Water utilities collect worn brass meters and fittings in plastic stacking boxes. A full box weighs far more than a person may lift. Their workshops need a crane box gripper with a handwheel: one person lowers it over a standing box, lifts and carries the box, and pours it into a hopper at a controlled angle.

The utilities buy jointly, 120 a year, for many depots. The gripper must therefore hang on any depot's single hook, and depot fitters must be able to renew worn parts with ordinary tools. There is no power at the hook. The gripper works indoors in damp and grit. It must hang level when empty, must not crush the box, and must let go only when the box has been set down and the operator has released it.

The box is a polypropylene Euro box, 400 × 300 × 220 mm. Its end rims are 16 mm wide. On the long sides the rim's flange has its underside 180 mm above the box's underside and projects 13.5 mm from the panel. The corner posts there are 318 mm apart, with upright ribs 262 mm apart between them.

| Need | Target or limit |
|---|---|
| Full box | 100 kg, centre of gravity up to 30 mm off centre lengthwise |
| Own mass | 40 kg at most |
| Width × depth, box level | 700 × 500 mm at most |
| Box underside to gripper top, hanging | 800 mm at most |
| Crane hook | DIN 15401; opening 45 mm wide at the crown, 60 mm high |
| Tipping | at least 115°, held at steps of 12° or less |
| Effort on the wheel | 150 N per hand, two hands |
| Time for a full tip | 5 s |
| Strength (EN 13155) | twice the rated load without permanent set |

---

**What the box allows**

A full box weighs 981 N, and a 35 kg gripper brings the hook load to 1.32 kN. The force isn't the difficulty; the plastic is. Holding the long walls by friction at 0.3 would take 490 / 0.3 = 1.6 kN on each wall. I hold the box by shape instead: a steel ledge goes under the rim's flange on each long side, and tabs lie over the end rims to keep the box in when it is tipped.

With no power at the hook, the hoist has to close the jaws. The eye slides 42 mm in the head and pulls two pairs of bell-crank levers through curved links. Plain tongs, with each arm swinging on one pivot, would be simpler. But from a pivot 389 mm above the tipping axis, 20 mm of jaw travel tilts each jaw by 2.9°. The tabs reach 72 mm inward, so their tips would hang 3.6 mm low and land edge-first on the rim. I hang each arm on two equal 50 mm links instead. The arm stays upright and the two tipping bearings stay in line at every opening.

The links lean 30° when open and 6° when closed, so each jaw moves 50 × (sin 30° − sin 6.1°) = 19.7 mm. Open, the ledges clear the rim by 10 mm a side. Closed, the jaw faces stand 1.3 mm off the box and the ledges reach 9.7 mm under the flange.

Something must end that movement. With 662 N on each 100 mm lever leg and 50 mm on the arm side, the hoist could squeeze the box with about 1.3 kN a side. A foot on the eye's stem therefore meets the guide blocks at 42 mm, and from there the load runs from stem to guide to cheeks. As long as the gripper hangs, its whole weight holds the stem against that stop, so a power cut doesn't open the jaws.

To open, the box must stand, the hook must be slack and a lock plunger must be pulled out of the stem. Two torsion springs on the lever pivots then swing the arms out. They give 2.9 N m each when open and 4.7 N m when closed. I estimate that rim and pivot friction ask for 2.5 and 3.2 N m. Closing against springs and friction takes 2 × (4.7 + 3.2) / 0.10 m, about 160 N on the eye. That is under half the gripper's own 343 N, so it closes before it lifts off.

**Turning a top-heavy load by hand**

The tipping axis lies 91 mm above the box's underside, while a full box has its centre of gravity near 120 mm. At that height the stub's root, 22 mm high across its flats, would leave only 4 mm of jaw plate below the ledge, whose lower edge is at 135 mm. At 91 mm, 33 mm of jaw plate remains between root and ledge, and I accept a load 29 mm above and 30 mm beside the axis: 981 N × 41.7 mm = 41 N m, or 44 N m with the jaws and wheel.

A worm gear would make this light and self-holding. At 20:1, though, 115° takes more than six turns of the wheel, too slow for 5 s. A wheel keyed straight to the near jaw, with its rim at 190 mm radius, needs 44 / (2 × 0.19) = 116 N a hand. An index plunger in the wheel's lever holds the angle in a fixed disc with 13 holes, 10.7° apart on a 160 mm radius. The pin carries 44 / 0.16 = 275 N. A dog on the lever ends the travel at −2° and 130°, because at 131° the jaw's lip would meet the arm.

The 6 × 6 × 45 key has about 39 × 2.5 mm of flank in the hub: 44 N m at 11 mm radius gives 41 MPa. With the pin in, the same torque bends the near arm across its 10 mm thickness: 44 N m / (49 × 10² / 6 mm³) = 54 MPa.

Only the box turns the far jaw. When empty, that jaw is top-heavy too, so a ball plunger keeps it level, and a pin between two horns limits its travel.

Disc, hub and wheel all sit on one side. Two 50 × 25 × 278 mm bars on the far arm, 5.5 kg at 220 mm, balance them. Without the bars the centre of gravity would lie about 40 mm off the eye and the empty gripper would hang askew.

**Jaws that find the box**

Corner hooks flare 16° outward to guide the box's ends, and a lip on each jaw plate guides its sides. The ledge's underside is a ramp, so a rim that lands off centre slides past it. The ledge passes 5 mm under the flange and fits between the wall ribs. Beyond the ribs, short thrust blocks stand inside the corner posts. When the box is on end it hangs by its front posts on the front pair of blocks, and the thin tabs only hold the rim down.

**Plate, bar and welding for 120 a year**

At this volume I want no casting patterns or press tools. The load-bearing plates are laser-cut S355: 6 mm for cheeks, levers, links and jaws, 8 mm for eye and disc, 10 mm for arms. Pivot holes are reamed in jigs. Arms, jaws, front cheek and wheel are weldments, and flats, grooves and seats locate most of their pieces for welding. Index holes, tapped holes and bush seats are finished after welding, so distortion doesn't move them.

The cheeks stay lightly stressed: 662 N × 120 mm on two plates 52 mm high is 15 MPa, and under 20 MPa through the guide bolts' holes. Hot-rolled plate may come 0.9 mm thick over nominal and is then painted, so each plate in a pivot stack gets 1.2 mm of end play. The bolts clamp turned sleeves and the plates turn on those. The sleeves' ends stand in reamed holes, so bolt clearance doesn't add to the play at the jaws.

Bushes, key, plungers, circlips, bolts and the bow handle for steering the head are trade parts. Flanged, PTFE-lined bushes carry the tipping stubs without grease, which would hold grit; they have no seals, so I count them as wearing parts. The inner bush sees about 1.1 kN on 25 × 20 mm, or 2.2 MPa. There are no cables or hoses.

**Putting it together and taking it apart**

Levers and short links are bolted to the arms, and curved links to the eye; the lever pins then join them. The springs go between the levers with a loose ring inside each coil. This linkage is laid on the rear cheek, the front cheek closes it, and the cross pins are driven in over the pressed-down spring legs. The jaws' stubs enter the arms from inside. The far one is held by a circlip, the near one by the wheel and an M10 nut. A fitter therefore reaches the bushes with a spanner, circlip pliers and a vice; the plungers unscrew.

**Against the targets**

- Full box, 100 kg at 30 mm off centre: carried in the sums above; to be confirmed in the load test.
- Own mass: 35 kg as drawn; to be weighed again with the brake that the wheel still needs.
- Width and depth: met, 599 × 446 mm over wheel rim, far arm and hooks, with the jaws open.
- Hanging height: met, 688 mm with the eye raised and the flange down on the ledges.
- Hook opening: met, almost 50 mm at the crown and 69 mm high.
- Level when empty: to be tested; I expect the bars to balance the handwheel's side within a tenth of their own moment, or about 3 mm at the eye.
- Box not crushed: not shown yet. On a box of nominal width the stem's stop leaves 1.3 mm a side at the jaw faces and 3.8 mm between ledge and panel. How far full boxes bulge must be measured before release, and the stop's height set to suit.
- Let go only when set down and released: met. In the air the hook's pull keeps the jaws closed; once the box stands and the hook goes slack, the lock pin does. A plunger that can be parked would let them open at that moment if the operator had left it out. The lock plunger therefore has no rest position and springs into the stem by itself at the closed stop; it costs the operator a hand on the knob until the jaws have opened and, because the pin also locks the stem at the open stop, again while the hoist begins to close them.
- Renewal with ordinary tools: met for bushes, plungers, springs and pivot sleeves, with a punch for the cross pins; ledges and hooks are welded, so a worn jaw is changed whole.
- Damp and grit: to be tested, since no pivot is sealed.
- Tipping: met, holes over 128.4° in steps of 10.7°.
- Controlled angle while pouring: missed. With the index plunger parked, only the operator's hands hold the box.
- Effort: missed while one hand works the index plunger, as the other then holds up to 44 / 0.19 = 232 N alone; the brake must take that load. With both hands on the wheel, to be tested. The load asks 116 N a hand at the worst angle; clean bushes add about 2 × 1.6 kN × 12.5 mm × 0.1 = 4 N m, or 11 N a hand, and gritty ones more.
- Time: to be tested. At 45°/s the full travel takes about 3 s.
- Twice the rated load: to be tested. I estimate about 130 MPa in the corner hooks at rated load, so about 260 MPa in the test against a yield of 355. They are the thinnest margin I have found.

One weak spot I can't accept. The full box wants to run away from level, so the operator must park the index plunger, keep both hands on the wheel and let the pin in before letting go. Before release the wheel needs a brake that holds the full box by itself as soon as the wheel is let go. Still to be worked out is how it holds 44 N m, comes off under the hands that turn the wheel, and stays within the 5 kg still free, its counterweight included; the model that follows has none yet.

Nor are the opening springs settled. They have only 0.4 N m in hand at the open end, and a dirty rim could use that up. I have to measure the friction on dirty boxes and, if it is higher than estimated, fit stronger springs.

I accept the others. The far jaw relies on the box to turn it. And the ledge height suits one flange height, so any other type of box needs measuring first.

design.py (build123d, millimetres) builds the pieces and their assembly, and ends with product, the parts list, where each made piece names the folder of its shop programs. Its other words: bodies: what moves as one, the first standing still; joins: how the copies of a body hold; joints: a tree, each at 0 in the pose drawn; after: joints that move first; holds_by: the pair that keeps a setting, or hand, or load; lifts_off: kept on by its weight, or free to be pulled out; flexible: thin and springy; stops: copies that meet at the end of a range; loops: pins that close a linkage; followers: pushed along until they touch; springs: their two ends; order: each copy with the way it comes from, and how far; show: about six seconds of the product at work; stands: false if it is held, hung or bolted down; mounted: what a wall, door or bench holds; prop: only held or worked on; carries: the load of its use; yearly: how many are made in a year; spec: the ratings, loads, sizes and flows of such a product; tools: tool points with their payload. Part 1 of 2:

FILE: design.py
"""Crane gripper with handwheel: lifts, turns and empties a 400 x 300 x 220 stacking box of up to 100 kg.

Each arm hangs from the head on a parallelogram. Hoisting the eye swings the levers, and the arms move inward,
upright, until the jaws' ledges lie under the box's rim.
The handwheel then tips the box against an index disc. Set down, with the hook slack and the lock out, two springs open it.
X runs along the head, Y along the box, Z up from the box's underside. Drawn open and level."""

from math import acos, asin, atan2, cos, degrees, dist, hypot, radians, sin, sqrt, tan

from build123d import *


def polar(radius, angle, centre=(0, 0)):
    return centre[0] + radius * cos(radians(angle)), centre[1] + radius * sin(radians(angle))


# ---- Box: Euro size 400 x 300, the work that the jaws are matched to
BOX_W, BOX_L, BOX_H, BOX_R = 300, 400, 220, 20
BOX_RIM, BOX_WALL, BOX_FOOT = 16, 2.5, 17
BOX_FLANGE_Z = 180  # underside of the rim's flange on the long walls
BOX_END_PANEL, BOX_SIDE_PANEL = 106, 159  # half widths between the corner posts
BOX_END_RIBS, BOX_SIDE_RIBS, BOX_LONG_RIB = (33.5, 66), (30, 88), 131
BOX_GRIP_Z, BOX_GRIP_H, BOX_GRIP_SAG, BOX_GRIP_LIP = 192, 29, 6, 3  # hand holes
BOX_CELL, BOX_CELLS, BOX_STACK_PLAY = (65, 72), (4, 5), 3  # ribs under the floor
BOX_PIP, BOX_CLIP, BOX_CLIP_Z, BOX_TONGUE_R = (37, 66), (10, 62), 50, 12  # label holder
BOX_SEAL_X, BOX_SEAL_Z, BOX_CORNER_HOLES, BOX_DRAIN = 6, 211, (277, 375), (172, 186)
BOX_SIDE_SLOTS, BOX_END_SLOTS = 220, 222  # between the centres of the lid slots
BOX_SLOT, BOX_HINGE_BAR = (7, 34), (3.5, 24)  # the side slots, and the bars in them
BOX_SEAL_LUGS, BOX_SEAL_LUG = (-15, 1), (2.5, 9)  # beside the seal hole
BOX_CATCH_X, BOX_CATCH = 97, (18, 7)  # lid catches under the end slots

# ---- Linkage, right half as (x, z); the left half is its mirror image
PIVOT_Z, LEVER_X, PIVOT_SPAN = 480, 141, 70
LINK_L, LINK_LEAN = 50, 30  # both swinging sides of the parallelogram, and their lean when open
LEVER_REACH, LEVER_DROOP = 100, 45  # the lever's inner leg
LIFT = 42  # the eye's stroke from open to closed
EYE_PIN = (20.5, 525.5)
LEVER_PIVOT = (LEVER_X, PIVOT_Z)
LINK_PIVOT = (LEVER_X + PIVOT_SPAN, PIVOT_Z)
ARM_INNER_PIN = polar(LINK_L, LINK_LEAN - 90, LEVER_PIVOT)
ARM_OUTER_PIN = polar(LINK_L, LINK_LEAN - 90, LINK_PIVOT)
LEVER_PIN = polar(LEVER_REACH, 180 + LEVER_DROOP, LEVER_PIVOT)
CURVED_L = hypot(LEVER_PIN[0] - EYE_PIN[0], LEVER_PIN[1] - EYE_PIN[1])


def lever_swing(lift):
    """Degrees that the levers have turned when the eye has risen by lift."""
    dx, dz = LEVER_X - EYE_PIN[0], EYE_PIN[1] + lift - PIVOT_Z
    spread = acos((LEVER_REACH**2 + dx**2 + dz**2 - CURVED_L**2) / (2 * LEVER_REACH * hypot(dx, dz)))
    return LEVER_DROOP - degrees(spread - atan2(dz, dx))


def jaw_travel(lift):
    return LINK_L * (sin(radians(LINK_LEAN)) - sin(radians(LINK_LEAN - lever_swing(lift))))


# ---- The stack of plates, from the middle outward
ARM_T, EYE_T, PLATE_T, SHIM_T = 10, 8, 6, 1
END_PLAY = 0.3  # between turned faces
PLATE_PLAY, RING_PAINT = 1.2, 0.2  # end play for each plate of a stack, which may be rolled 0.9 over (EN 10029 A) and is painted, and for each painted ring
LINK_Y = ARM_T / 2 + SHIM_T + PLATE_PLAY / 2  # inner faces of levers and short links
CURVED_Y = 17  # inner faces of the curved links
CHEEK_Y = 27  # inner faces of the cheeks
HEAD_Y = CHEEK_Y + PLATE_T

# ---- Pivots: each bolt clamps a sleeve (M12 with 40 N m, M10 with 25), and the plates turn on the sleeve
PIVOT_BOLT, EYE_BOLT, GUIDE_BOLT = 12, 10, 8
HEAD_BOLT_L, ARM_BOLT_L, EYE_BOLT_L, GUIDE_BOLT_L, HANDLE_SCREW_L = 90, 50, 65, 80, 25
BOLT_PLAY, PIN_PLAY = 0.2, 0.06
PIVOT_D, EYE_PIVOT_D, PIN_D = 20, 18, 12  # reamed H7, greased
PILOT_D, EYE_PILOT_D, PILOT_L = 15, 13, 5  # the sleeves' ends stand in reamed H7 holes of the clamped plates, so that the bolts locate nothing
PIVOT_RING_D, SMALL_RING_D, RING_PLAY = 28, 24, 0.5
EDGE, SMALL_EDGE = 0.5, 0.3  # lead-ins on turned ends and holes
PIN_L = 2 * CHEEK_Y - 1
PIN_GROOVE_Y = CURVED_Y + PLATE_T + 1
WELD_PLAY = 0.2  # round a spigot, tab or bar in the hole or seat that locates it for welding

# ---- Eye: takes a single hook to DIN 15401
EYE_TOP, EYE_BAND = 635, 20
EYE_CROWN_R, EYE_CORNER_R, EYE_CORNER_ANGLE = 36, 8, 37  # the opening's top
EYE_THROAT_R, EYE_THROAT_Z = 14, 560  # the opening's bottom
EYE_EAR_R, EYE_EAR_ANGLE, EYE_NECK, EYE_BASE_W = 12, 52, (31.5, 539), 70
EYE_SHOULDER_Z, EYE_BASE_TOP = 508, 530.5
STEM_W, FOOT_W, FOOT_H, FOOT_TOP = 30, 50, 11, 402
LOCK_Z, LOCK_HOLE = 482, 9.5  # a hole in the stem for open and one for closed, wide enough for the pin to enter at either stop

# ---- Cheeks and what stands on them
CHEEK_TOP, CHEEK_BOTTOM, CHEEK_END_R, CHEEK_TAPER_X = 506, 454, 20, 125
CROWN_TOP, CROWN_X, CROWN_RAMP, CROWN_FILLET = 511, 25, 10, 4
LOBE_R, LOBE_FILLET = 15, 8  # guards over the lever pins
LOBE_ROOTS = (24, 452), (99, CHEEK_BOTTOM)
CROSS_PIN, CROSS_LUG_R, CROSS_D, CROSS_L = (93, 506.5), 6, 5, 70
GUIDE_BOLT_X, GUIDE_BOLT_Z, GUIDE_HOLE = 21, (462, 499), 8.5
GUIDE_W, GUIDE_STEP, GUIDE_NOSE, GUIDE_PLAY = 60, 9, 8, 1  # guide blocks
GUIDE_BOTTOM = FOOT_TOP + LIFT  # the stem's foot stops here when the jaws are closed
HANDLE_SPAN, HANDLE_BLOCK = 178, 30
HANDLE_SCREW, HANDLE_TAP_DRILL, HANDLE_TAP_DEPTH, HANDLE_DRILL_DEPTH = 8, 6.8, 19, 24
HANDLE_H, HANDLE_OUT, HANDLE_FOOT, HANDLE_BAR, HANDLE_KNEE, HANDLE_SEAT = 28, 50, 20, 8, 17, 11
RATING_PLATE, RATING_X = (70, 36, 1), 80  # on the rear cheek

# ---- Levers and links
LINK_R, LEVER_HUB_R, CURVED_R = 20, 25, 14.5
LEVER_NOTCH, LEVER_NOTCH_R = (136.5, 433.5), 6
CURVED_BOW = 40.5  # radius of the curved link's middle line

# ---- Opening springs, on the lever pivots between each pair of levers: one leg lies under the cross pin, the other on the lever pin's middle ring.
# Wire EN 10270-1 DH. Each gives 2.9 N m open and 4.7 N m closed, to turn the loaded pivots and slide the tabs over the rim of a box that is set down
SPRING_WIRE, SPRING_R, SPRING_PITCH, SPRING_COILS, SPRING_PRELOAD, SPRING_OVERHANG = 3.5, 20, 3.7, 2, 40, 7
SPRING_RING_D = 32  # the coil's arbor, loose on the pivot's sleeve


def spring_leg(rest, rest_d):
    """The length of a leg that lies on a round rest, and its angle to the line from the pivot to that rest."""
    span, offset = dist(LEVER_PIVOT, rest), SPRING_R + (rest_d + SPRING_WIRE) / 2
    return sqrt(span**2 - offset**2) + SPRING_OVERHANG, degrees(asin(offset / span))


(SPRING_LOW_L, LOW_SPLAY), (SPRING_TOP_L, TOP_SPLAY) = spring_leg(LEVER_PIN, SMALL_RING_D), spring_leg(CROSS_PIN, CROSS_D)
SPRING_IN = LEVER_DROOP - LOW_SPLAY  # the wire's heading into the coil, and out of it
SPRING_OUT = degrees(atan2(CROSS_PIN[1] - PIVOT_Z, CROSS_PIN[0] - LEVER_X)) + TOP_SPLAY
SPRING_WRAP = 360 * SPRING_COILS + SPRING_OUT - SPRING_IN
SPRING_W = SPRING_PITCH * SPRING_WRAP / 360
SPRING_LOW_TIP = (*polar(-SPRING_LOW_L, SPRING_IN, polar(SPRING_R, SPRING_IN - 90)), -SPRING_W / 2)
SPRING_TOP_TIP = (*polar(SPRING_TOP_L, SPRING_OUT, polar(SPRING_R, SPRING_OUT - 90)), SPRING_W / 2)

# ---- Arms
AXIS_Z = 91  # the tipping axis
ARM_X, ARM_FOOT_W = 187, 49  # inner edge
ARM_TAPER_Z, ARM_FILLET = (268, 378), 10
BOSS_D = 50
WEIGHT_W, WEIGHT_T, WEIGHT_X, WEIGHT_TOP = 50, 25, 195, 402  # bars that balance the handwheel
WEIGHT_L = 278
BOSS_END = ARM_X + ARM_FOOT_W
BOSS_GROOVE, BOSS_SPIGOT_D, BOSS_SPIGOT_L = 3, 40, 3  # the arm's foot stands in the groove, and the spigot centres the index disc
BOSS_L = ARM_FOOT_W + BOSS_SPIGOT_L
TOE_TOP = 28  # above the axis; the arm's toe hooks behind the boss's shoulder and clocks the index disc

# ---- Tipping bearings: flanged bushes 25 x 28 in H7 seats, on journals ground f7
SHAFT_D, SHAFT_PLAY = 25, 0.03
BUSH_OD, BUSH_L, BUSH_FLANGE, BUSH_WALL = 28, 21.5, 35, 1.5
COLLAR_D = 40
ROOT_D, ROOT_FLATS = 34, 22  # the stubs' spigots, whose flats clock the jaws
JOURNAL_START = ARM_X - BUSH_WALL - END_PLAY / 2
JOURNAL_END = ARM_X + BOSS_L + BUSH_WALL + END_PLAY / 2
IDLE_END = 245

# ---- Jaws
JAW_X, JAW_T = 171, 6  # inner face
assert 1 <= JAW_X - jaw_travel(LIFT) - BOX_W / 2 <= 2, "the closed jaws must leave the box 1 to 2 mm a side"
JAW_TOP_HALF, JAW_LOW_HALF, JAW_KNEE_Z, JAW_BOTTOM, JAW_CORNER_R = 190, 154, 123, 51, 12
LIP_HALF, LIP_Z, LIP_ANGLE, LIP_R, LIP_L, LIP_CORNER_R = 74, 40, 30, 14, 21, 2  # lead-in; LIP_Z: where its bend starts
LEDGE_T, LEDGE_H, LEDGE_L = 12, 40, 240  # bright flat bar that goes under the rim's flange and stiffens the jaw
LEDGE_GAP, LEDGE_LEAD_IN = 5, 2  # under the flange while the tabs lie on the rim, and the chamfer that picks up a flange that is lower still
LEDGE_RAMP = 20  # from upright; the underside takes the box's rim from the jaw's face past the ledge
LEDGE_BEVEL = 4  # holds the weld, so that no bead stands where the box bears
SEAT_DEPTH, SEAT_RELIEF = 1, 12  # milled seats locate ledge and thrust blocks and sink the ramps' toes into the jaw's face
LEDGE_TOP = BOX_FLANGE_Z - LEDGE_GAP
assert JAW_X + SEAT_DEPTH - LEDGE_T - BOX_W / 2 >= 10, "the open ledges must clear the rim by 10 mm a side"
# Blocks of the ledge's section stand inside all four corner posts. Tipping lowers the rear, so the box on end hangs by its front posts on the front pair
THRUST_L, THRUST_GAP, THRUST_LEAD_IN = 20, 1, 8
THRUST_Y = BOX_SIDE_PANEL - THRUST_GAP - THRUST_L / 2
HOOK_T, HOOK_R, HOOK_FLARE, HOOK_BAND, HOOK_TAB, HOOK_L = 4, 4, 16, 40, 25, 75
HOOK_RISE, HOOK_TOP, HOOK_TIP, HOOK_TIP_ANGLE = 58, 17, 10, 55  # straight lengths between the bends
HOOK_CORNER_R, HOOK_FILLET = 18, 8
HOOK_X = JAW_X + JAW_T / 2 - HOOK_L  # the tab's inner edge; the other end makes a corner seam with the jaw
HOOK_BEND_Y = BOX_L / 2 - 0.5  # centre of the bend over the rim
HOOK_BEND = (HOOK_BEND_Y, BOX_H - HOOK_R)
HOOK_HEEL = polar(HOOK_RISE, HOOK_FLARE - 90, polar(HOOK_R, HOOK_FLARE, HOOK_BEND))  # (y, z) of the inner face's lower edge
HOOK_SHOULDER = polar(HOOK_BAND, HOOK_FLARE + 90, HOOK_HEEL)

# ---- What holds the empty far jaw: a ball plunger keeps it level against 5 N m, and a pin between the two horns of the plunger's lug ends its travel
DETENT_RADIUS, DETENT_HOLE = 50, 6  # both jaws have the holes for ball and pin; only the far one's are used
DETENT_D, DETENT_PITCH, DETENT_L, DETENT_AF, DETENT_SOCKET = 16, 2, 33, 24, (8, 6.4)
DETENT_BALL, DETENT_STROKE, DETENT_SET = 10, 3.5, 1  # in its hole the ball is still pressed in by DETENT_SET
DETENT_LUG_T, DETENT_LUG_R, LUG_RING_R, LUG_HORN_R, LUG_HORN_REACH = 10, 17, 33, 8, 47
DETENT_X = JAW_X + JAW_T + sqrt(DETENT_BALL**2 - (DETENT_HOLE + 2 * SMALL_EDGE) ** 2) / 2 - DETENT_BALL / 2 + DETENT_STROKE - DETENT_SET
STOP_PIN_D, STOP_PIN_L, STOP_PIN_HOLE, STOP_PIN_RADIUS, STOP_PIN_ANGLE = 16, 19, 8, 43, -52

# ---- Index disc and plungers
DISC_T, DISC_R, DISC_CORNER_R, DISC_MARGIN, DISC_HUB_R = 8, 172, 8, 12, 40
INDEX_R, INDEX_FIRST, INDEX_PITCH, INDEX_COUNT, INDEX_HOLE = 160, 20, 10.7, 13, 8.6
INDEX_RANGE = (INDEX_COUNT - 1) * INDEX_PITCH
TIP_RANGE = (-2, 130)  # the stops lie just past the first and last hole; at 131 the jaw's lip would meet the arm
WINDOW_ARC, WINDOW_FOOT, WINDOW_TOP_R, WINDOW_TIP_R, WINDOW_TIP_ANGLE = (30, 15, 112), (41, 66, 28), 17, 8, 29
STOP_W, STOP_T, STOP_RADIUS, STOP_ROOM = 20, 10, 33, 2  # dog and recess that end the tipping
PLUNGER_D, PLUNGER_PITCH, PLUNGER_THREAD, PLUNGER_AF, PLUNGER_HEX = 16, 1.5, 26, 19, 8
PLUNGER_PIN, PLUNGER_TRAVEL, KNOB_D, KNOB_T, KNOB_NECK, KNOB_H = 8, 12, 31, 6, 17, 26
PLUNGER_GAP = 1.5
PLUNGER_BOSS_X = BOSS_END + DISC_T + PLUNGER_GAP
PLUNGER_BOSS_D, PLUNGER_HEAD_D, PLUNGER_HEAD_T = 22, 32, 4.5

# ---- Handwheel
INDEX_LEVER_X, INDEX_LEVER_T, INDEX_LEVER_TAIL_R = PLUNGER_BOSS_X + PLUNGER_HEAD_T, 10, 8
STOP_L = INDEX_LEVER_X + INDEX_LEVER_T - BOSS_END
HUB_D, HUB_BORE = 52, 22
HUB_NOSE_D, HUB_FLATS = 36, 30  # both ends; the flats clock the index lever and the spoke plate
WHEEL_RING_D, WHEEL_RING_L = 27, 7
SPOKE_X, SPOKE_T, SPOKE_HUB_R, SPOKE_ROOT_W, SPOKE_TIP_W = 283, 5, 45, 40, 30
HUB_END = SPOKE_X + SPOKE_T
SPOKE_BEND_AT, SPOKE_DISH, SPOKE_R = 70, 22, 10
SPOKE_ANGLES = (-12, 90, 192)
RIM_R, RIM_D, RIM_WALL, RIM_ARC = 190, 20, 2, 216
SPOKE_MID_R = SPOKE_R + SPOKE_T / 2
SPOKE_REACH = (RIM_R - SPOKE_BEND_AT - SPOKE_MID_R * sin(radians(SPOKE_DISH))) / cos(radians(SPOKE_DISH))
SPOKE_L = SPOKE_REACH - RIM_D / 2  # from the end of the bend to the tube
RIM_X = SPOKE_X + SPOKE_T / 2 + SPOKE_MID_R * (1 - cos(radians(SPOKE_DISH))) + SPOKE_REACH * sin(radians(SPOKE_DISH))
KEY_B, KEY_L, KEY_X, KEY_SHAFT_DEPTH, KEY_HUB_DEPTH = 6, 45, 265, 3.5, 2.8  # DIN 6885 A; keyways and seat yield at 400 N m, nine times the tipping torque
HUB_SEAT_PLAY = 0.03
STUD_D, STUD_START, STUD_END, STUD_RELIEF_D, STUD_RELIEF_W = 10, 294, 313, 7.7, 3
CENTRE_HOLE = 4  # in the stud's end, for the lathe's centre

# ---- Standard parts
BOLT_HEAD = {12: (18, 7.5), 10: (16, 6.4), 8: (13, 5.3)}  # ISO 4017: across flats, height
LOCK_NUT = {12: (10.8, 14.4), 10: (8.4, 11.4), 8: (6.8, 9.2)}  # ISO 7040: hexagon, over all
WASHER = {12: (13, 24, 2.5), 10: (10.5, 20, 2), 8: (8.4, 16, 1.6)}  # ISO 7089: bore, outside, thickness
SOCKET_HEAD = (13, 8, 6, 4.4)  # ISO 4762 M8: head diameter and height, socket and its depth
THICK_WASHER = (10.5, 25, 4)  # DIN 7349
SPRING_PIN_WALL = 1  # ISO 8752
SHIM_PLAY = 0.06  # DIN 988 bores
CIRCLIP = {12: (1, 11.5, 1.1, 3.3, 1.8, 1.7, 3.4, 3.3), 25: (1.2, 23.9, 1.3, 4.4, 3, 2, 4, 4.2)}  # DIN 471: thickness, groove diameter and width, lug, back, plier holes, lug width, gap

ON_BASE = (Align.CENTER, Align.CENTER, Align.MIN)
BELOW_BASE = (Align.CENTER, Align.CENTER, Align.MAX)


# ---------------------------------------------------------------- outlines


def wrapped(*circles):
    """The face inside a band laid anticlockwise round circles (x, y, r); r < 0 is a hollow, r = 0 a corner."""
    spans = []
    for (ax, ay, ar), (bx, by, br) in zip(circles, circles[1:] + circles[:1]):
        side = degrees(atan2(by - ay, bx - ax) - acos(round((ar - br) / hypot(bx - ax, by - ay), 12)))
        spans.append((polar(ar, side, (ax, ay)), polar(br, side, (bx, by)), side))
    with BuildSketch(mode=Mode.PRIVATE) as face:
        with BuildLine():
            for (x, y, r), (_, arrives, before), (leaves, end, after) in zip(circles, spans[-1:] + spans, spans):
                if r:
                    turn = (after - before) % 360 if r > 0 else -((before - after) % 360)
                    ThreePointArc(arrives, polar(r, before + turn / 2, (x, y)), leaves)
                if dist(leaves, end) > 1e-6:
                    Line(leaves, end)
        make_face()
    return face.sketch


def corner(before, at, after, radius):
    """The circle for wrapped() that rounds the corner at a point between two others."""
    a, b = (atan2(p[1] - at[1], p[0] - at[0]) for p in (before, after))
    half = atan2(sin(b - a), cos(b - a)) / 2
    return *polar(radius / abs(sin(half)), degrees(a + half), at), radius if half < 0 else -radius


def cornered(*points):
    """Circles for wrapped() from an anticlockwise polygon of (x, y, corner radius)."""
    return [corner(a, b[:2], c, b[2]) for a, b, c in zip(points[-1:] + points, points, points[1:] + points[:1])]


def tangent_inside(circle, radius, angle):
    """The circle that touches a larger one (x, y, r) from inside, at an angle."""
    return *polar(circle[2] - radius, angle, circle[:2]), radius


def both_sides(*half):
    """A right half, listed from the bottom up, and its mirror image."""
    return *half, *((-x, *rest) for x, *rest in reversed(half) if x)


def seen_from(origin, point):
    return point[0] - origin[0], point[1] - origin[1]


def bend_zone(start, width, thickness, radius, angle):
    """A bend of a strip that lies on the plane start, runs along its Y and folds up; and the plane on which it runs on."""
    hinge = Axis(start.from_local_coords((0, 0, thickness + radius)), start.x_dir)
    with BuildPart(mode=Mode.PRIVATE) as zone:
        with BuildSketch(Plane(start.origin, start.x_dir, -start.y_dir)):
            Rectangle(width, thickness, align=(Align.CENTER, Align.MIN))
        revolve(axis=hinge, revolution_arc=angle)
    onward = start.location * Pos(0, 0, thickness + radius) * Rot(angle, 0, 0) * Pos(0, 0, -thickness - radius)
    return zone.part, Plane(onward)


def flatted(diameter, across, rotation=0):
    """The hole for a spigot with two flats, which lie along X."""
    with BuildSketch(mode=Mode.PRIVATE) as hole:
        Circle((diameter + WELD_PLAY) / 2)
        Rectangle(2 * diameter, across + WELD_PLAY, rotation, mode=Mode.INTERSECT)
    return hole.sketch


def beside_flats(diameter, across, z=0):
    """What is milled off a spigot along Z for two flats."""
    with BuildSketch(Plane.XY.offset(z), mode=Mode.PRIVATE) as waste:
        Circle(diameter)
        Rectangle(3 * diameter, across, mode=Mode.SUBTRACT)
    return waste.sketch


def turned(*profile):
    """The section of a round piece along Z from (diameter, z, chamfer) points."""
    with BuildSketch(Plane.XZ, mode=Mode.PRIVATE) as section:
        Polygon(*((d / 2, z) for d, z, _ in profile), align=None)
        for d, z, size in profile:
            if size:
                chamfer(section.vertices().sort_by_distance((d / 2, z, 0))[0], size)
    return section.sketch


# ---------------------------------------------------------------- head

GUIDE_BOLTS = [(side * GUIDE_BOLT_X, z) for side in (-1, 1) for z in GUIDE_BOLT_Z]
HEAD_PIVOTS = both_sides(LEVER_PIVOT, LINK_PIVOT)

# Holes that are finished after cutting, in each plate's own frame: (x, y, diameter, reamed)
CHEEK_HOLES = [
    *((x, z - PIVOT_Z, PILOT_D, True) for x, z in HEAD_PIVOTS),
    *((x, z - PIVOT_Z, GUIDE_HOLE, False) for x, z in GUIDE_BOLTS),
    *((x, z - PIVOT_Z, CROSS_D, False) for x, z in both_sides(CROSS_PIN)),
]
EYE_HOLES = [
    *((x, z - PIVOT_Z, EYE_PIVOT_D, True) for x, z in both_sides(EYE_PIN)),
    *((0, z - PIVOT_Z, LOCK_HOLE, False) for z in (LOCK_Z, LOCK_Z - LIFT)),
]
CURVED_HOLES = [(0, 0, EYE_PILOT_D, True), (*seen_from(EYE_PIN, LEVER_PIN), PIN_D, True)]
LINK_HOLES = [(0, 0, PIVOT_D, True), (*seen_from(LINK_PIVOT, ARM_OUTER_PIN), PILOT_D, True)]
LEVER_HOLES = [*LINK_HOLES, (*seen_from(LEVER_PIVOT, LEVER_PIN), PIN_D, True)]
ARM_HOLES = [(x - ARM_X, z - AXIS_Z, PIVOT_D, True) for x, z in (ARM_INNER_PIN, ARM_OUTER_PIN)]
INDEX_HOLES = [(*polar(INDEX_R, INDEX_FIRST + k * INDEX_PITCH), INDEX_HOLE, False) for k in range(INDEX_COUNT)]
INDEX_LEVER_HOLES = [(INDEX_R, 0, PLUNGER_BOSS_D, False)]


def drill(table, thickness):
    """Drills a plate's holes, with a lead-in at both mouths."""
    for x, y, d, reamed in table:
        with Locations((x, y, thickness), Location((x, y, 0), (180, 0, 0))):
            CounterSinkHole(d / 2, d / 2 + (EDGE if reamed else SMALL_EDGE), thickness, counter_sink_angle=90)


def make_cheek():
    inner_root, outer_root = LOBE_ROOTS
    with BuildPart() as cheek:
        with BuildSketch() as outline:
            with Locations((0, -PIVOT_Z)):
                add(wrapped(*both_sides(
                    (*inner_root, 0),
                    (*LEVER_PIN, LOBE_R),
                    (*outer_root, 0),
                    (CHEEK_TAPER_X, CHEEK_BOTTOM, 0),
                    (*LINK_PIVOT, CHEEK_END_R),
                    (CHEEK_TAPER_X, CHEEK_TOP, 0),
                    (CROWN_X + CROWN_RAMP, CHEEK_TOP, 0),
                    (CROWN_X, CROWN_TOP, 0),
                )))
            with Locations(*((x, z - PIVOT_Z) for x, z in both_sides(CROSS_PIN))):
                Circle(CROSS_LUG_R)
            for x, z in both_sides(inner_root, outer_root):
                fillet(outline.vertices().sort_by_distance((x, z - PIVOT_Z, 0))[0], LOBE_FILLET)
            for x, z in both_sides((CROSS_PIN[0] - CROSS_LUG_R, CHEEK_TOP), (CROSS_PIN[0] + CROSS_LUG_R, CHEEK_TOP), (CROWN_X, CROWN_TOP)):
                fillet(outline.vertices().sort_by_distance((x, z - PIVOT_Z, 0))[0], CROWN_FILLET)
            with Locations((0, LOCK_Z - PIVOT_Z)):
                Circle((PLUNGER_D + RING_PLAY) / 2, mode=Mode.SUBTRACT)
        extrude(amount=PLATE_T)
        drill(CHEEK_HOLES, PLATE_T)
    return cheek.part


def make_guide_block():
    """Half of the stem's guide; its top is the open stop and its nose the closed stop. The front one holds the lock plunger."""
    with BuildPart() as block:
        with Locations((0, GUIDE_BOTTOM - PIVOT_Z)):
            Box(GUIDE_W, EYE_SHOULDER_Z - GUIDE_BOTTOM, CHEEK_Y, align=(Align.CENTER, Align.MIN, Align.MIN))
        with Locations((0, GUIDE_BOTTOM - PIVOT_Z, GUIDE_NOSE)):
            Box(GUIDE_W, GUIDE_STEP, CHEEK_Y, align=(Align.CENTER, Align.MIN, Align.MIN), mode=Mode.SUBTRACT)
        Box(STEM_W + GUIDE_PLAY, 4 * GUIDE_W, EYE_T + PLATE_PLAY, mode=Mode.SUBTRACT)
        with Locations(*((x, z - PIVOT_Z, CHEEK_Y) for x, z in GUIDE_BOLTS)):
            CounterSinkHole(GUIDE_HOLE / 2, GUIDE_HOLE / 2 + EDGE, counter_sink_angle=90)
        with Locations((0, LOCK_Z - PIVOT_Z, CHEEK_Y)):
            CounterSinkHole(PLUNGER_D / 2, PLUNGER_D / 2 + EDGE, counter_sink_angle=90)  # M16 x 1.5
    return block.part


def make_handle_block():
    with BuildPart() as block:
        Box(HANDLE_BLOCK, HANDLE_BLOCK, HANDLE_BLOCK, align=ON_BASE)
        with Locations((0, 0, HANDLE_BLOCK)):
            Hole(HANDLE_SCREW / 2, HANDLE_TAP_DEPTH)  # M8
            Hole(HANDLE_TAP_DRILL / 2, HANDLE_DRILL_DEPTH)
    return block.part


def make_rating_plate():
    with BuildPart() as plate:
        with BuildSketch():
            RectangleRounded(*RATING_PLATE[:2], 3)
        extrude(amount=RATING_PLATE[2])
    return plate.part


# ---------------------------------------------------------------- linkage


def make_eye():
    centre_z = EYE_TOP - EYE_BAND - EYE_CROWN_R
    outer, inner = (0, centre_z, EYE_CROWN_R + EYE_BAND), (0, centre_z, EYE_CROWN_R)
    ear = tangent_inside(outer, EYE_EAR_R, 90 - EYE_EAR_ANGLE)
    stem = cornered(
        (FOOT_W / 2, FOOT_TOP - FOOT_H, 1),
        (FOOT_W / 2, FOOT_TOP, 1),
        (STEM_W / 2, FOOT_TOP, 0),
        (STEM_W / 2, EYE_SHOULDER_Z, 0),
        (EYE_BASE_W / 2, EYE_SHOULDER_Z, 6),
        (EYE_BASE_W / 2, EYE_BASE_TOP, 10),
        (*EYE_NECK, 4),
        (ear[0] + EYE_EAR_R, ear[1], 0),
        (0, FOOT_TOP - FOOT_H, 0),
    )[:-2]
    with BuildPart() as eye:
        with BuildSketch():
            with Locations((0, -PIVOT_Z)):
                add(wrapped(*both_sides(*stem, ear, outer)))
                add(wrapped(*both_sides((0, EYE_THROAT_Z, EYE_THROAT_R), tangent_inside(inner, EYE_CORNER_R, 90 - EYE_CORNER_ANGLE), inner)), mode=Mode.SUBTRACT)
        extrude(amount=EYE_T)
        drill(EYE_HOLES, EYE_T)
    return eye.part


def make_curved_link():
    outline = wrapped((0, 0, CURVED_R), (0, -CURVED_BOW, CURVED_R - CURVED_BOW), (*seen_from(EYE_PIN, LEVER_PIN), CURVED_R), (0, -CURVED_BOW, CURVED_BOW + CURVED_R))
    with BuildPart() as link:
        extrude(outline, PLATE_T)
        drill(CURVED_HOLES, PLATE_T)
    return link.part


def make_lever():
    outline = wrapped(
        (*seen_from(LEVER_PIVOT, LEVER_PIN), CURVED_R),
        (*seen_from(LEVER_PIVOT, LEVER_NOTCH), -LEVER_NOTCH_R),
        (*seen_from(LEVER_PIVOT, ARM_INNER_PIN), LINK_R),
        (0, 0, LEVER_HUB_R),
    )
    with BuildPart() as lever:
        extrude(outline, PLATE_T)
        drill(LEVER_HOLES, PLATE_T)
    return lever.part


def make_short_link():
    with BuildPart() as link:
        with BuildSketch():
            with Locations(polar(LINK_L / 2, LINK_LEAN - 90)):
                SlotCenterToCenter(LINK_L, 2 * LINK_R, rotation=LINK_LEAN - 90)
        extrude(amount=PLATE_T)
        drill(LINK_HOLES, PLATE_T)
    return link.part


def make_opening_spring():
    with BuildPart() as spring:
        with BuildLine() as path:
            coil = Helix(SPRING_PITCH, SPRING_W, SPRING_R, mode=Mode.PRIVATE).moved(Location((0, 0, -SPRING_W / 2), SPRING_IN - 90))
            low_leg = Line(SPRING_LOW_TIP, coil @ 0)
            add(coil)
            Line(coil @ 1, SPRING_TOP_TIP)
        with BuildSketch(Plane(SPRING_LOW_TIP, z_dir=low_leg % 0)):
            Circle(SPRING_WIRE / 2)
        sweep(path=path.wire(), transition=Transition.TRANSFORMED)
    return spring.part


# Sleeves as (outside, bore, length between the shoulders, pilots' diameter)
HEAD_SLEEVE = (PIVOT_D - PIN_PLAY, PIVOT_BOLT + BOLT_PLAY, 2 * CHEEK_Y, PILOT_D - PIN_PLAY)
ARM_SLEEVE = (PIVOT_D - PIN_PLAY, PIVOT_BOLT + BOLT_PLAY, 2 * LINK_Y, PILOT_D - PIN_PLAY)
EYE_SLEEVE = (EYE_PIVOT_D - PIN_PLAY, EYE_BOLT + BOLT_PLAY, 2 * CURVED_Y, EYE_PILOT_D - PIN_PLAY)

# Spacer rings as (outside, bore, length)
HEAD_RING = (PIVOT_RING_D, PIVOT_D + RING_PLAY, CHEEK_Y - LINK_Y - PLATE_T - PLATE_PLAY - RING_PAINT)
EYE_RING = (SMALL_RING_D, EYE_PIVOT_D + RING_PLAY, CURVED_Y - (EYE_T + PLATE_PLAY) / 2 - RING_PAINT)
MIDDLE_RING = (SMALL_RING_D, PIN_D + BOLT_PLAY, 2 * LINK_Y - END_PLAY)
SIDE_RING = (SMALL_RING_D, PIN_D + BOLT_PLAY, CURVED_Y - LINK_Y - PLATE_T - PLATE_PLAY - RING_PAINT)
SPRING_RING = (SPRING_RING_D, PIVOT_D + RING_PLAY, 2 * (LINK_Y - END_PLAY))
WHEEL_RING = (WHEEL_RING_D, HUB_BORE + RING_PLAY, WHEEL_RING_L)


def sleeve_piece(outside, bore, length, pilot):
    half = [(outside, length / 2, SMALL_EDGE), (pilot, length / 2, 0), (pilot, length / 2 + PILOT_L, SMALL_EDGE), (bore, length / 2 + PILOT_L, SMALL_EDGE)]
    with BuildPart() as sleeve:
        revolve(turned(*((d, -z, size) for d, z, size in reversed(half)), *half), Axis.Z)
    return sleeve.part


def tube_piece(outside, bore, length):
    with BuildPart() as tube:
        Cylinder(outside / 2, length, align=ON_BASE)
        Hole(bore / 2)
        chamfer(tube.edges().filter_by(GeomType.CIRCLE), SMALL_EDGE)
    return tube.part


def make_head_sleeve():
    return sleeve_piece(*HEAD_SLEEVE)


def make_arm_sleeve():
    return sleeve_piece(*ARM_SLEEVE)


def make_eye_sleeve():
    return sleeve_piece(*EYE_SLEEVE)


def make_head_ring():
    return tube_piece(*HEAD_RING)


def make_eye_ring():
    return tube_piece(*EYE_RING)


def make_middle_ring():
    return tube_piece(*MIDDLE_RING)


def make_side_ring():
    return tube_piece(*SIDE_RING)


def make_spring_ring():
    return tube_piece(*SPRING_RING)


def make_wheel_ring():
    return tube_piece(*WHEEL_RING)


def make_lever_pin():
    _, groove_d, groove_w, *_ = CIRCLIP[PIN_D]
    with BuildPart() as pin:
        Cylinder((PIN_D - PIN_PLAY) / 2, PIN_L)
        chamfer(pin.edges().filter_by(GeomType.CIRCLE), SMALL_EDGE)
        with BuildSketch(*(Plane.XY.offset(side * (PIN_GROOVE_Y + groove_w / 2)) for side in (-1, 1))):
            Circle(PIN_D)
            Circle(groove_d / 2, mode=Mode.SUBTRACT)
        extrude(amount=groove_w / 2, both=True, mode=Mode.SUBTRACT)
    return pin.part


# ---------------------------------------------------------------- arms


def make_arm():
    foot_z, bar_z = AXIS_Z + BOSS_D / 2 - BOSS_GROOVE, ARM_INNER_PIN[1] - LINK_R
    toe_z = AXIS_Z + BOSS_SPIGOT_D / 2 + WELD_PLAY
    with BuildPart() as arm:
        with BuildSketch():
            with Locations((-ARM_X, -AXIS_Z)):
                add(wrapped(
                    (ARM_X, foot_z, 0),
                    (BOSS_END, foot_z, 0),
                    (BOSS_END, toe_z, 0),
                    (ARM_X + BOSS_L, toe_z, 0),
                    (ARM_X + BOSS_L, AXIS_Z + TOE_TOP, 0),
                    (BOSS_END, AXIS_Z + TOE_TOP, 0),
                    (BOSS_END, ARM_TAPER_Z[0], 0),
                    (ARM_OUTER_PIN[0] + LINK_R, ARM_TAPER_Z[1], 0),
                    (*ARM_OUTER_PIN, LINK_R),
                    (*ARM_INNER_PIN, LINK_R),
                    (ARM_X - ARM_FILLET, bar_z - ARM_FILLET, -ARM_FILLET),
                ))
        extrude(amount=ARM_T)
        drill(ARM_HOLES, ARM_T)
    return arm.part


BOSS_PROFILE = [(BOSS_D, 0, EDGE), (BOSS_D, ARM_FOOT_W, EDGE), (BOSS_SPIGOT_D, ARM_FOOT_W, 0), (BOSS_SPIGOT_D, BOSS_L, EDGE)]


def make_bearing_boss():
    with BuildPart() as boss:
        revolve(turned((BUSH_OD, 0, BUSH_WALL), *BOSS_PROFILE, (BUSH_OD, BOSS_L, BUSH_WALL)), Axis.Z)
        with Locations((0, BOSS_D / 2, 0)):
            Box(ARM_T + WELD_PLAY, 2 * BOSS_GROOVE, BOSS_L, align=ON_BASE, mode=Mode.SUBTRACT)
    return boss.part


def make_counterweight():
    with BuildPart() as bar:
        Box(WEIGHT_W, WEIGHT_T, WEIGHT_L, align=ON_BASE)
    return bar.part


def make_index_disc():
    rim = (0, 0, DISC_R)
    horn = tangent_inside(rim, DISC_CORNER_R, INDEX_FIRST - degrees(asin((DISC_MARGIN - DISC_CORNER_R) / (DISC_R - DISC_CORNER_R))))
    window = wrapped(WINDOW_FOOT, tangent_inside(WINDOW_ARC, WINDOW_TIP_R, WINDOW_TIP_ANGLE), WINDOW_ARC, tangent_inside(WINDOW_ARC, WINDOW_TOP_R, 90))
    with BuildPart() as disc:
        with BuildSketch():
            add(wrapped(*both_sides((0, -DISC_MARGIN / cos(radians(INDEX_FIRST)), 0), horn, rim)))
            Circle(DISC_HUB_R)
            add([window, mirror(window, Plane.YZ, mode=Mode.PRIVATE)], mode=Mode.SUBTRACT)
            Circle((BOSS_SPIGOT_D + WELD_PLAY) / 2, mode=Mode.SUBTRACT)
            Rectangle(ARM_T + WELD_PLAY, TOE_TOP + WELD_PLAY, align=(Align.CENTER, Align.MIN), mode=Mode.SUBTRACT)
            add(stop_recess(), mode=Mode.SUBTRACT)
        extrude(amount=DISC_T)
        drill(INDEX_HOLES, DISC_T)
    return disc.part


def stop_recess():
    """The cut-back in the disc's hub in which the stop dog runs; its two flanks end the tipping."""
    half = (TIP_RANGE[1] - TIP_RANGE[0]) / 2
    flank = polar(STOP_W / 2, half + 90, polar(2 * STOP_RADIUS, half))
    apex = (-STOP_W / 2 / sin(radians(half)), 0)
    with BuildSketch(mode=Mode.PRIVATE) as recess:
        Polygon(apex, (flank[0], -flank[1]), (2 * STOP_RADIUS, 0), flank, align=None, rotation=180 + INDEX_FIRST + TIP_RANGE[0] + half)
        Circle(STOP_RADIUS - STOP_T / 2 - STOP_ROOM, mode=Mode.SUBTRACT)
    return recess.sketch


def lug_horn(tipped, way):
    """The tip and the root of the horn that the stop pin meets when the jaw is tipped so far; way 1 is anticlockwise of the pin."""
    angle, root_r = STOP_PIN_ANGLE - tipped, STOP_PIN_RADIUS - LUG_RING_R
    tip = polar(STOP_PIN_D / 2 + LUG_HORN_R, angle + way * 90, polar(LUG_HORN_REACH, angle))
    root = polar(STOP_PIN_D / 2 - root_r, angle + way * 90, polar(STOP_PIN_RADIUS, angle))
    return (*tip, LUG_HORN_R), (*root, -root_r)


def make_detent_lug():
    """Lies round the far boss, and is clocked by the arm's foot in its slot."""
    ring = (0, 0, LUG_RING_R)
    with BuildPart() as lug:
        with BuildSketch():
            add(wrapped((DETENT_RADIUS, 0, DETENT_LUG_R), ring, *lug_horn(TIP_RANGE[1], -1), ring, *lug_horn(TIP_RANGE[0], 1)[::-1]))
            Circle((BOSS_D + WELD_PLAY) / 2, mode=Mode.SUBTRACT)
            Rectangle(ARM_T + WELD_PLAY, BOSS_D, align=(Align.CENTER, Align.MIN), mode=Mode.SUBTRACT)
        extrude(amount=DETENT_LUG_T)
        with Locations((DETENT_RADIUS, 0)):
            Hole(DETENT_D / 2)  # M16
    return lug.part


# ---------------------------------------------------------------- jaws

JAW_OUTLINE = cornered(*both_sides(
    (LIP_HALF, LIP_Z, 0),
    (LIP_HALF, JAW_BOTTOM, 2),
    (JAW_LOW_HALF, JAW_BOTTOM, JAW_CORNER_R),
    (JAW_LOW_HALF, JAW_KNEE_Z, 4),
    (*HOOK_HEEL, 0),
    (*HOOK_SHOULDER, 0),
    (JAW_TOP_HALF, HOOK_SHOULDER[1], 3),
    (JAW_TOP_HALF, BOX_H, 3),
))
STOP_PIN_AT = polar(STOP_PIN_RADIUS, STOP_PIN_ANGLE)
JAW_HOLES = [(DETENT_RADIUS, 0, DETENT_HOLE, False), (*STOP_PIN_AT, STOP_PIN_HOLE, False)]
SEAT_Y, SEAT_H = LEDGE_TOP - LEDGE_H / 2 - AXIS_Z, LEDGE_H + WELD_PLAY
JAW_SEATS = both_sides((0, LEDGE_L + WELD_PLAY), (THRUST_Y, THRUST_L + WELD_PLAY))  # (middle, length)


def jaw_face():
    with BuildSketch(mode=Mode.PRIVATE) as face:
        with Locations((0, -AXIS_Z)):
            add(wrapped(*JAW_OUTLINE))
        add(flatted(ROOT_D, ROOT_FLATS), mode=Mode.SUBTRACT)
    return face.sketch


def seat_face(length):
    """A bar's seat, with room for the cutter at its corners."""
    with BuildSketch(mode=Mode.PRIVATE) as face:
        Rectangle(length, SEAT_H)
        with GridLocations(1, SEAT_H - SEAT_RELIEF, 1, 2):
            SlotCenterToCenter(length, SEAT_RELIEF)
    return face.sketch


def lip_face(length=LIP_L):
    with BuildSketch(mode=Mode.PRIVATE) as face:
        Rectangle(2 * LIP_HALF, length, align=(Align.CENTER, Align.MIN))
        fillet(face.vertices().group_by(Axis.Y)[-1], LIP_CORNER_R)
    return face.sketch


def make_jaw_plate():
    bend, lip = bend_zone(Plane((0, LIP_Z - AXIS_Z, 0), (-1, 0, 0), (0, 0, 1)), 2 * LIP_HALF, JAW_T, LIP_R, LIP_ANGLE)
    with BuildPart() as jaw:
        extrude(jaw_face(), JAW_T)
        add(bend)
        extrude(lip * lip_face(), JAW_T, dir=lip.z_dir)
        drill(JAW_HOLES, JAW_T)
        for middle, length in JAW_SEATS:
            extrude(Pos(middle, SEAT_Y) * seat_face(length), SEAT_DEPTH, mode=Mode.SUBTRACT)
    return jaw.part


def hook_face(rise=HOOK_RISE):
    return wrapped(*cornered((0, 0, HOOK_CORNER_R), (HOOK_L, 0, 0), (HOOK_L, HOOK_BAND, 0), (HOOK_TAB, HOOK_BAND, HOOK_FILLET), (HOOK_TAB, rise, 0), (0, rise, 0)))


def make_left_hook():
    """Wraps the box's corner; its tab lies on the end rim and reaches into the box."""
    run = Plane((HOOK_TAB / 2, HOOK_RISE, 0), (1, 0, 0), (0, 0, 1))
    with BuildPart() as hook:
        extrude(hook_face(), HOOK_T)
        for angle, length in ((90 - HOOK_FLARE, HOOK_TOP), (HOOK_TIP_ANGLE, HOOK_TIP)):
            bend, run = bend_zone(run, HOOK_TAB, HOOK_T, HOOK_R, angle)
            add(bend)
            with BuildSketch(run):
                Rectangle(HOOK_TAB, length, align=(Align.CENTER, Align.MIN))
            extrude(amount=HOOK_T)
            run = Plane(run.location * Pos(0, length))
    return hook.part


def make_right_hook():
    with BuildPart() as hook:
        mirror(make_left_hook(), Plane.YZ)
    return hook.part


def ledge_section():
    """X runs from the back of the bar toward the box, Y up from its top."""
    ramp_top = (LEDGE_T - SEAT_DEPTH) / tan(radians(LEDGE_RAMP)) - LEDGE_H
    with BuildSketch(mode=Mode.PRIVATE) as section:
        Polygon((0, 0), (0, -LEDGE_H), (SEAT_DEPTH, -LEDGE_H), (LEDGE_T, ramp_top), (LEDGE_T, 0), align=None)
        for x, size in ((0, LEDGE_BEVEL), (LEDGE_T, LEDGE_LEAD_IN)):
            chamfer(section.vertices().sort_by_distance((x, 0, 0))[0], size)
    return section.sketch


def make_ledge():
    with BuildPart() as ledge:
        extrude(ledge_section(), LEDGE_L / 2, both=True)
    return ledge.part


def make_thrust_block():
    with BuildPart() as block:
        extrude(ledge_section(), THRUST_L / 2, both=True)
        for end in (-1, 1):  # lead-ins for the corner post and the rib
            split(bisect_by=Plane((0, 0, end * THRUST_L / 2), z_dir=(sin(radians(THRUST_LEAD_IN)), 0, end * cos(radians(THRUST_LEAD_IN)))), keep=Keep.BOTTOM)
    return block.part


STOP_PIN_PROFILE = [(STOP_PIN_HOLE - WELD_PLAY, -PILOT_L, EDGE), (STOP_PIN_HOLE - WELD_PLAY, 0, 0), (STOP_PIN_D, 0, EDGE), (STOP_PIN_D, STOP_PIN_L, EDGE)]


def make_stop_pin():
    with BuildPart() as pin:
        revolve(turned((0, -PILOT_L, 0), *STOP_PIN_PROFILE, (0, STOP_PIN_L, 0)), Axis.Z)
    return pin.part


# The stubs' profiles as (diameter, z, chamfer), z from the jaw's inner face
JOURNAL_D, SEAT_D = SHAFT_D - SHAFT_PLAY, HUB_BORE - HUB_SEAT_PLAY
STUB_ROOT = [(ROOT_D, 0, 2), (ROOT_D, JAW_T, 0), (COLLAR_D, JAW_T, EDGE), (COLLAR_D, JOURNAL_START - JAW_X, EDGE), (JOURNAL_D, JOURNAL_START - JAW_X, 0)]
IDLE_PROFILE = [*STUB_ROOT, (JOURNAL_D, IDLE_END - JAW_X, EDGE)]
IDLE_GROOVE_Z = JOURNAL_END + SHIM_T - JAW_X
DRIVE_PROFILE = [
    *STUB_ROOT,
    (JOURNAL_D, JOURNAL_END - JAW_X, EDGE),
    (SEAT_D, JOURNAL_END - JAW_X, 0),
    (SEAT_D, STUD_START - JAW_X, 1),
    (STUD_D, STUD_START - JAW_X, 0),
    (STUD_D, STUD_END - JAW_X, 1),
]


def make_drive_stub():
    end = STUD_END - JAW_X
    with BuildPart() as stub:
        revolve(turned((0, 0, 0), *DRIVE_PROFILE, (CENTRE_HOLE, end, 0), (0, end - CENTRE_HOLE / 2 * sqrt(3), 0)), Axis.Z)  # M10 at the end
        with BuildSketch(Plane.XY.offset(STUD_START - JAW_X)):
            Circle(STUD_D)
            Circle(STUD_RELIEF_D / 2, mode=Mode.SUBTRACT)
        extrude(amount=STUD_RELIEF_W, mode=Mode.SUBTRACT)
        with BuildSketch(Plane((0, HUB_BORE / 2 - KEY_SHAFT_DEPTH, KEY_X - JAW_X), (0, 0, 1), (0, 1, 0))):
            SlotOverall(KEY_L, KEY_B)
        extrude(amount=KEY_B, mode=Mode.SUBTRACT)
        extrude(beside_flats(ROOT_D, ROOT_FLATS), JAW_T, mode=Mode.SUBTRACT)
    return stub.part


def make_idle_stub():
    _, groove_d, groove_w, *_ = CIRCLIP[SHAFT_D]
    with BuildPart() as stub:
        revolve(turned((0, 0, 0), *IDLE_PROFILE, (0, IDLE_END - JAW_X, 0)), Axis.Z)
        with BuildSketch(Plane.XY.offset(IDLE_GROOVE_Z)):
            Circle(SHAFT_D)
            Circle(groove_d / 2, mode=Mode.SUBTRACT)
        extrude(amount=groove_w, mode=Mode.SUBTRACT)
        extrude(beside_flats(ROOT_D, ROOT_FLATS), JAW_T, mode=Mode.SUBTRACT)
    return stub.part


# ---------------------------------------------------------------- handwheel

HUB_L = HUB_END - JOURNAL_END
HUB_BODY = (INDEX_LEVER_X + INDEX_LEVER_T - JOURNAL_END, SPOKE_X - JOURNAL_END)
HUB_PROFILE = [(HUB_NOSE_D, 0, EDGE), (HUB_NOSE_D, HUB_BODY[0], 0), (HUB_D, HUB_BODY[0], 1), (HUB_D, HUB_BODY[1], EDGE), (HUB_NOSE_D, HUB_BODY[1], 0), (HUB_NOSE_D, HUB_L, EDGE)]
PLUNGER_BOSS_PROFILE = [(PLUNGER_HEAD_D, 0, EDGE), (PLUNGER_HEAD_D, PLUNGER_HEAD_T, EDGE), (PLUNGER_BOSS_D - WELD_PLAY / 2, PLUNGER_HEAD_T, 0), (PLUNGER_BOSS_D - WELD_PLAY / 2, PLUNGER_THREAD, EDGE)]


def make_hub():
    with BuildPart() as hub:
        revolve(turned((HUB_BORE, 0, EDGE), *HUB_PROFILE, (HUB_BORE, HUB_L, EDGE)), Axis.Z)
        Box(HUB_BORE / 2 + KEY_HUB_DEPTH, KEY_B, HUB_L, align=(Align.MIN, Align.CENTER, Align.MIN), mode=Mode.SUBTRACT)
        for start, end in ((0, HUB_BODY[0]), (HUB_BODY[1], HUB_L)):
            extrude(beside_flats(HUB_NOSE_D, HUB_FLATS, start), end - start, mode=Mode.SUBTRACT)
    return hub.part

def make_index_lever():
    tail = [(-STOP_RADIUS - STOP_T / 2, side * STOP_W / 2, INDEX_LEVER_TAIL_R) for side in (1, -1)]
    with BuildPart() as lever:
        with BuildSketch():
            add(wrapped((0, 0, HUB_D / 2), (INDEX_R, 0, PLUNGER_HEAD_D / 2), (0, 0, HUB_D / 2), *tail))
            add(flatted(HUB_NOSE_D, HUB_FLATS, 90 - INDEX_FIRST), mode=Mode.SUBTRACT)
            with Locations((-STOP_RADIUS, 0)):
                Rectangle(STOP_T + WELD_PLAY, STOP_W + WELD_PLAY, mode=Mode.SUBTRACT)
        extrude(amount=INDEX_LEVER_T)
        drill(INDEX_LEVER_HOLES, INDEX_LEVER_T)
    return lever.part


def make_stop_dog():
    with BuildPart() as dog:
        Box(STOP_T, STOP_W, STOP_L, align=ON_BASE)
    return dog.part


def make_plunger_boss():
    with BuildPart() as boss:
        revolve(turned((PLUNGER_D, 0, EDGE), *PLUNGER_BOSS_PROFILE, (PLUNGER_D, PLUNGER_THREAD, EDGE)), Axis.Z)  # M16 x 1.5
    return boss.part


def spoke_centre(reach=SPOKE_BEND_AT):
    """The flat middle of the spoke plate, with the spokes' roots out to reach."""
    with BuildSketch(mode=Mode.PRIVATE) as centre:
        Circle(SPOKE_HUB_R)
        for angle in SPOKE_ANGLES:
            Rectangle(reach, SPOKE_ROOT_W, rotation=angle, align=(Align.MIN, Align.CENTER))
        add(flatted(HUB_NOSE_D, HUB_FLATS, 90), mode=Mode.SUBTRACT)
    return centre.sketch


def spoke_blade():
    """A spoke beyond its bend, along Y; its end follows the rim."""
    end_r = (RIM_R - RIM_D / 2) / cos(radians(SPOKE_DISH))
    tip = (SPOKE_TIP_W / 2, SPOKE_L - end_r + sqrt(end_r**2 - SPOKE_TIP_W**2 / 4))
    with BuildSketch(mode=Mode.PRIVATE) as blade:
        with BuildLine():
            sides = Polyline((-tip[0], tip[1]), (-SPOKE_ROOT_W / 2, 0), (SPOKE_ROOT_W / 2, 0), tip)
            ThreePointArc(sides @ 1, (0, SPOKE_L), sides @ 0)
        make_face()
    return blade.sketch


def make_spoke_plate():
    with BuildPart() as plate:
        extrude(spoke_centre(), SPOKE_T)
        for angle in SPOKE_ANGLES:
            root = Plane((*polar(SPOKE_BEND_AT, angle), 0), (*polar(1, angle - 90), 0), (0, 0, 1))
            bend, onward = bend_zone(root, SPOKE_ROOT_W, SPOKE_T, SPOKE_R, SPOKE_DISH)
            add(bend)
            extrude(onward * spoke_blade(), SPOKE_T, dir=onward.z_dir)
    return plate.part


RIM_START = 90 - RIM_ARC / 2


def make_rim():
    with BuildPart() as rim:
        with BuildSketch(Plane((*polar(RIM_R, RIM_START), 0), z_dir=(*polar(1, RIM_START + 90), 0))):
            Circle(RIM_D / 2)
            Circle(RIM_D / 2 - RIM_WALL, mode=Mode.SUBTRACT)
        revolve(axis=Axis.Z, revolution_arc=RIM_ARC)
    return rim.part


# ---------------------------------------------------------------- bought pieces


def hexagon(across_flats, height):
    """A hexagon on z = 0 with its corners turned off at 30 degrees."""
    flat, tip = across_flats / 2, across_flats / sqrt(3)
    drop = (tip - flat) / sqrt(3)
    with BuildPart() as prism:
        with BuildSketch():
            RegularPolygon(flat, 6, major_radius=False)
        extrude(amount=height)
        with BuildSketch(Plane.XZ):
            Polygon((0, 0), (flat, 0), (tip + drop * sqrt(3) / 2, 1.5 * drop), (tip + drop * sqrt(3) / 2, height - 1.5 * drop), (flat, height), (0, height), align=None)
        revolve(axis=Axis.Z, mode=Mode.INTERSECT)
    return prism.part


def make_bolt(d, length):
    with BuildPart() as bolt:
        Cylinder(d / 2, length, align=BELOW_BASE)
        chamfer(bolt.edges().sort_by(Axis.Z)[0], 0.6)
        add(hexagon(*BOLT_HEAD[d]))
    return bolt.part


def make_lock_nut(d):
    across_flats, (body, height) = BOLT_HEAD[d][0], LOCK_NUT[d]
    with BuildPart() as nut:
        add(hexagon(across_flats, body))
        with Locations((0, 0, body)):
            Cone(0.47 * across_flats, 0.4 * across_flats, height - body, align=ON_BASE)
        Hole(d / 2)
    return nut.part


def make_thin_nut():
    with BuildPart() as nut:
        add(hexagon(DETENT_AF, DETENT_D / 2))
        Hole(DETENT_D / 2)
    return nut.part


def make_washer(bore, outside, thickness):
    with BuildPart() as washer:
        Cylinder(outside / 2, thickness, align=ON_BASE)
        Hole(bore / 2)
    return washer.part


def make_handle_screw():
    head_d, head_h, socket, socket_depth = SOCKET_HEAD
    with BuildPart() as screw:
        Cylinder(HANDLE_SCREW / 2, HANDLE_SCREW_L, align=BELOW_BASE)
        Cylinder(head_d / 2, head_h, align=ON_BASE)
        chamfer([screw.edges().sort_by(Axis.Z)[k] for k in (0, -1)], 0.6)
        with BuildSketch(Plane.XY.offset(head_h)):
            RegularPolygon(socket / 2, 6, major_radius=False)
        extrude(amount=-socket_depth, mode=Mode.SUBTRACT)
    return screw.part


def make_circlip(d):
    thickness, groove_d, _, lug, back, plier_hole, lug_w, gap = CIRCLIP[d]
    inner, across = groove_d / 2, (gap + lug_w) / 2
    with BuildPart() as ring:
        with BuildSketch() as flat:
            with Locations((0, 0.2 * back)):
                Circle(inner + 0.8 * back)
            with Locations((-across, -0.6 * inner), (across, -0.6 * inner)):
                Rectangle(lug_w, inner + lug, align=(Align.CENTER, Align.MAX))
            Circle(inner + lug, mode=Mode.INTERSECT)
            Circle(inner, mode=Mode.SUBTRACT)
            Rectangle(gap, inner + 2 * lug, align=(Align.CENTER, Align.MAX), mode=Mode.SUBTRACT)
            fillet(flat.vertices(), 0.15 * back)
            down = sqrt((inner + lug - plier_hole) ** 2 - across**2)
            with Locations((-across, -down), (across, -down)):
                Circle(plier_hole / 2, mode=Mode.SUBTRACT)
        extrude(amount=thickness)
    return ring.part


def make_bush():
    with BuildPart() as bush:
        Cylinder(BUSH_OD / 2, BUSH_L - BUSH_WALL, align=BELOW_BASE)
        chamfer(bush.edges().sort_by(Axis.Z)[0], 0.3)
        Cylinder(BUSH_FLANGE / 2, BUSH_WALL, align=ON_BASE)
        Hole(SHAFT_D / 2)
        fillet(bush.edges().filter_by(GeomType.CIRCLE).group_by(Axis.Z)[-1].sort_by(SortBy.RADIUS)[0], 0.9 * BUSH_WALL)
        with Locations((0, -BUSH_FLANGE / 2, 0)):
            Box(0.3, BUSH_FLANGE, 3 * BUSH_L, mode=Mode.SUBTRACT)  # the joint
    return bush.part


def make_key():
    with BuildPart() as key:
        with BuildSketch():
            SlotOverall(KEY_L, KEY_B)
        extrude(amount=KEY_B)
        chamfer(key.faces().sort_by(Axis.Z)[0].edges() + key.faces().sort_by(Axis.Z)[-1].edges(), 0.3)
    return key.part


def make_cross_pin():
    with BuildPart() as pin:
        Cylinder(CROSS_D / 2, CROSS_L)
        chamfer(pin.edges().filter_by(GeomType.CIRCLE), EDGE)
        Hole(CROSS_D / 2 - SPRING_PIN_WALL)
        with Locations((0, -CROSS_D / 2, 0)):
            Box(0.6, CROSS_D, CROSS_L, mode=Mode.SUBTRACT)  # the slot
    return pin.part


def make_rim_plug():
    head, deep, ribs, bore = 3, 11, 4, RIM_D - 2 * RIM_WALL
    with BuildPart() as plug:
        Cylinder(RIM_D / 2, head, align=ON_BASE)
        fillet(plug.edges().sort_by(Axis.Z)[-1], 2.5)
        Cylinder(bore / 2 - 1.2, deep, align=BELOW_BASE)
        with Locations(*((0, 0, -deep * (k + 1) / 4.6) for k in range(ribs))):
            Cylinder(bore / 2, 0.9, align=ON_BASE)
        Cylinder(bore / 2 - 2.4, deep, align=BELOW_BASE, mode=Mode.SUBTRACT)
    return plug.part


def make_plunger_body():
    with BuildPart() as body:
        Cylinder(PLUNGER_D / 2, PLUNGER_THREAD, align=BELOW_BASE)
        chamfer(body.edges().sort_by(Axis.Z)[0], 0.9)
        add(hexagon(PLUNGER_AF, PLUNGER_HEX))
        Hole(PLUNGER_PIN / 2 + 0.03)
    return body.part


def make_plunger_pin():
    tip, top = -PLUNGER_THREAD - PLUNGER_TRAVEL, PLUNGER_HEX + KNOB_H
    section = turned(
        (0, tip, 0), (PLUNGER_PIN, tip, 0.7), (PLUNGER_PIN, PLUNGER_HEX, 0), (KNOB_NECK, PLUNGER_HEX, 0),
        (KNOB_NECK, top - KNOB_T, 1.5), (KNOB_D, top - KNOB_T, 0.7), (KNOB_D, top, 0.7), (0, top, 0),
    )
    with BuildPart() as pin:
        revolve(section, Axis.Z)
    return pin.part


def make_detent_body():
    r, lip = DETENT_BALL / 2, 0.5
    with BuildPart() as body:
        Cylinder(DETENT_D / 2, DETENT_L, align=BELOW_BASE)
        chamfer(body.edges().filter_by(GeomType.CIRCLE), 1)
        Cylinder(r - 0.1, lip, align=BELOW_BASE, mode=Mode.SUBTRACT)  # rolled in, keeps the ball
        with Locations((0, 0, -lip)):
            Cylinder(r + 0.05, 0.6 * DETENT_L, align=BELOW_BASE, mode=Mode.SUBTRACT)
        with BuildSketch(Plane.XY.offset(-DETENT_L)):
            RegularPolygon(DETENT_SOCKET[0] / 2, 6, major_radius=False)
        extrude(amount=DETENT_SOCKET[1], mode=Mode.SUBTRACT)
    return body.part
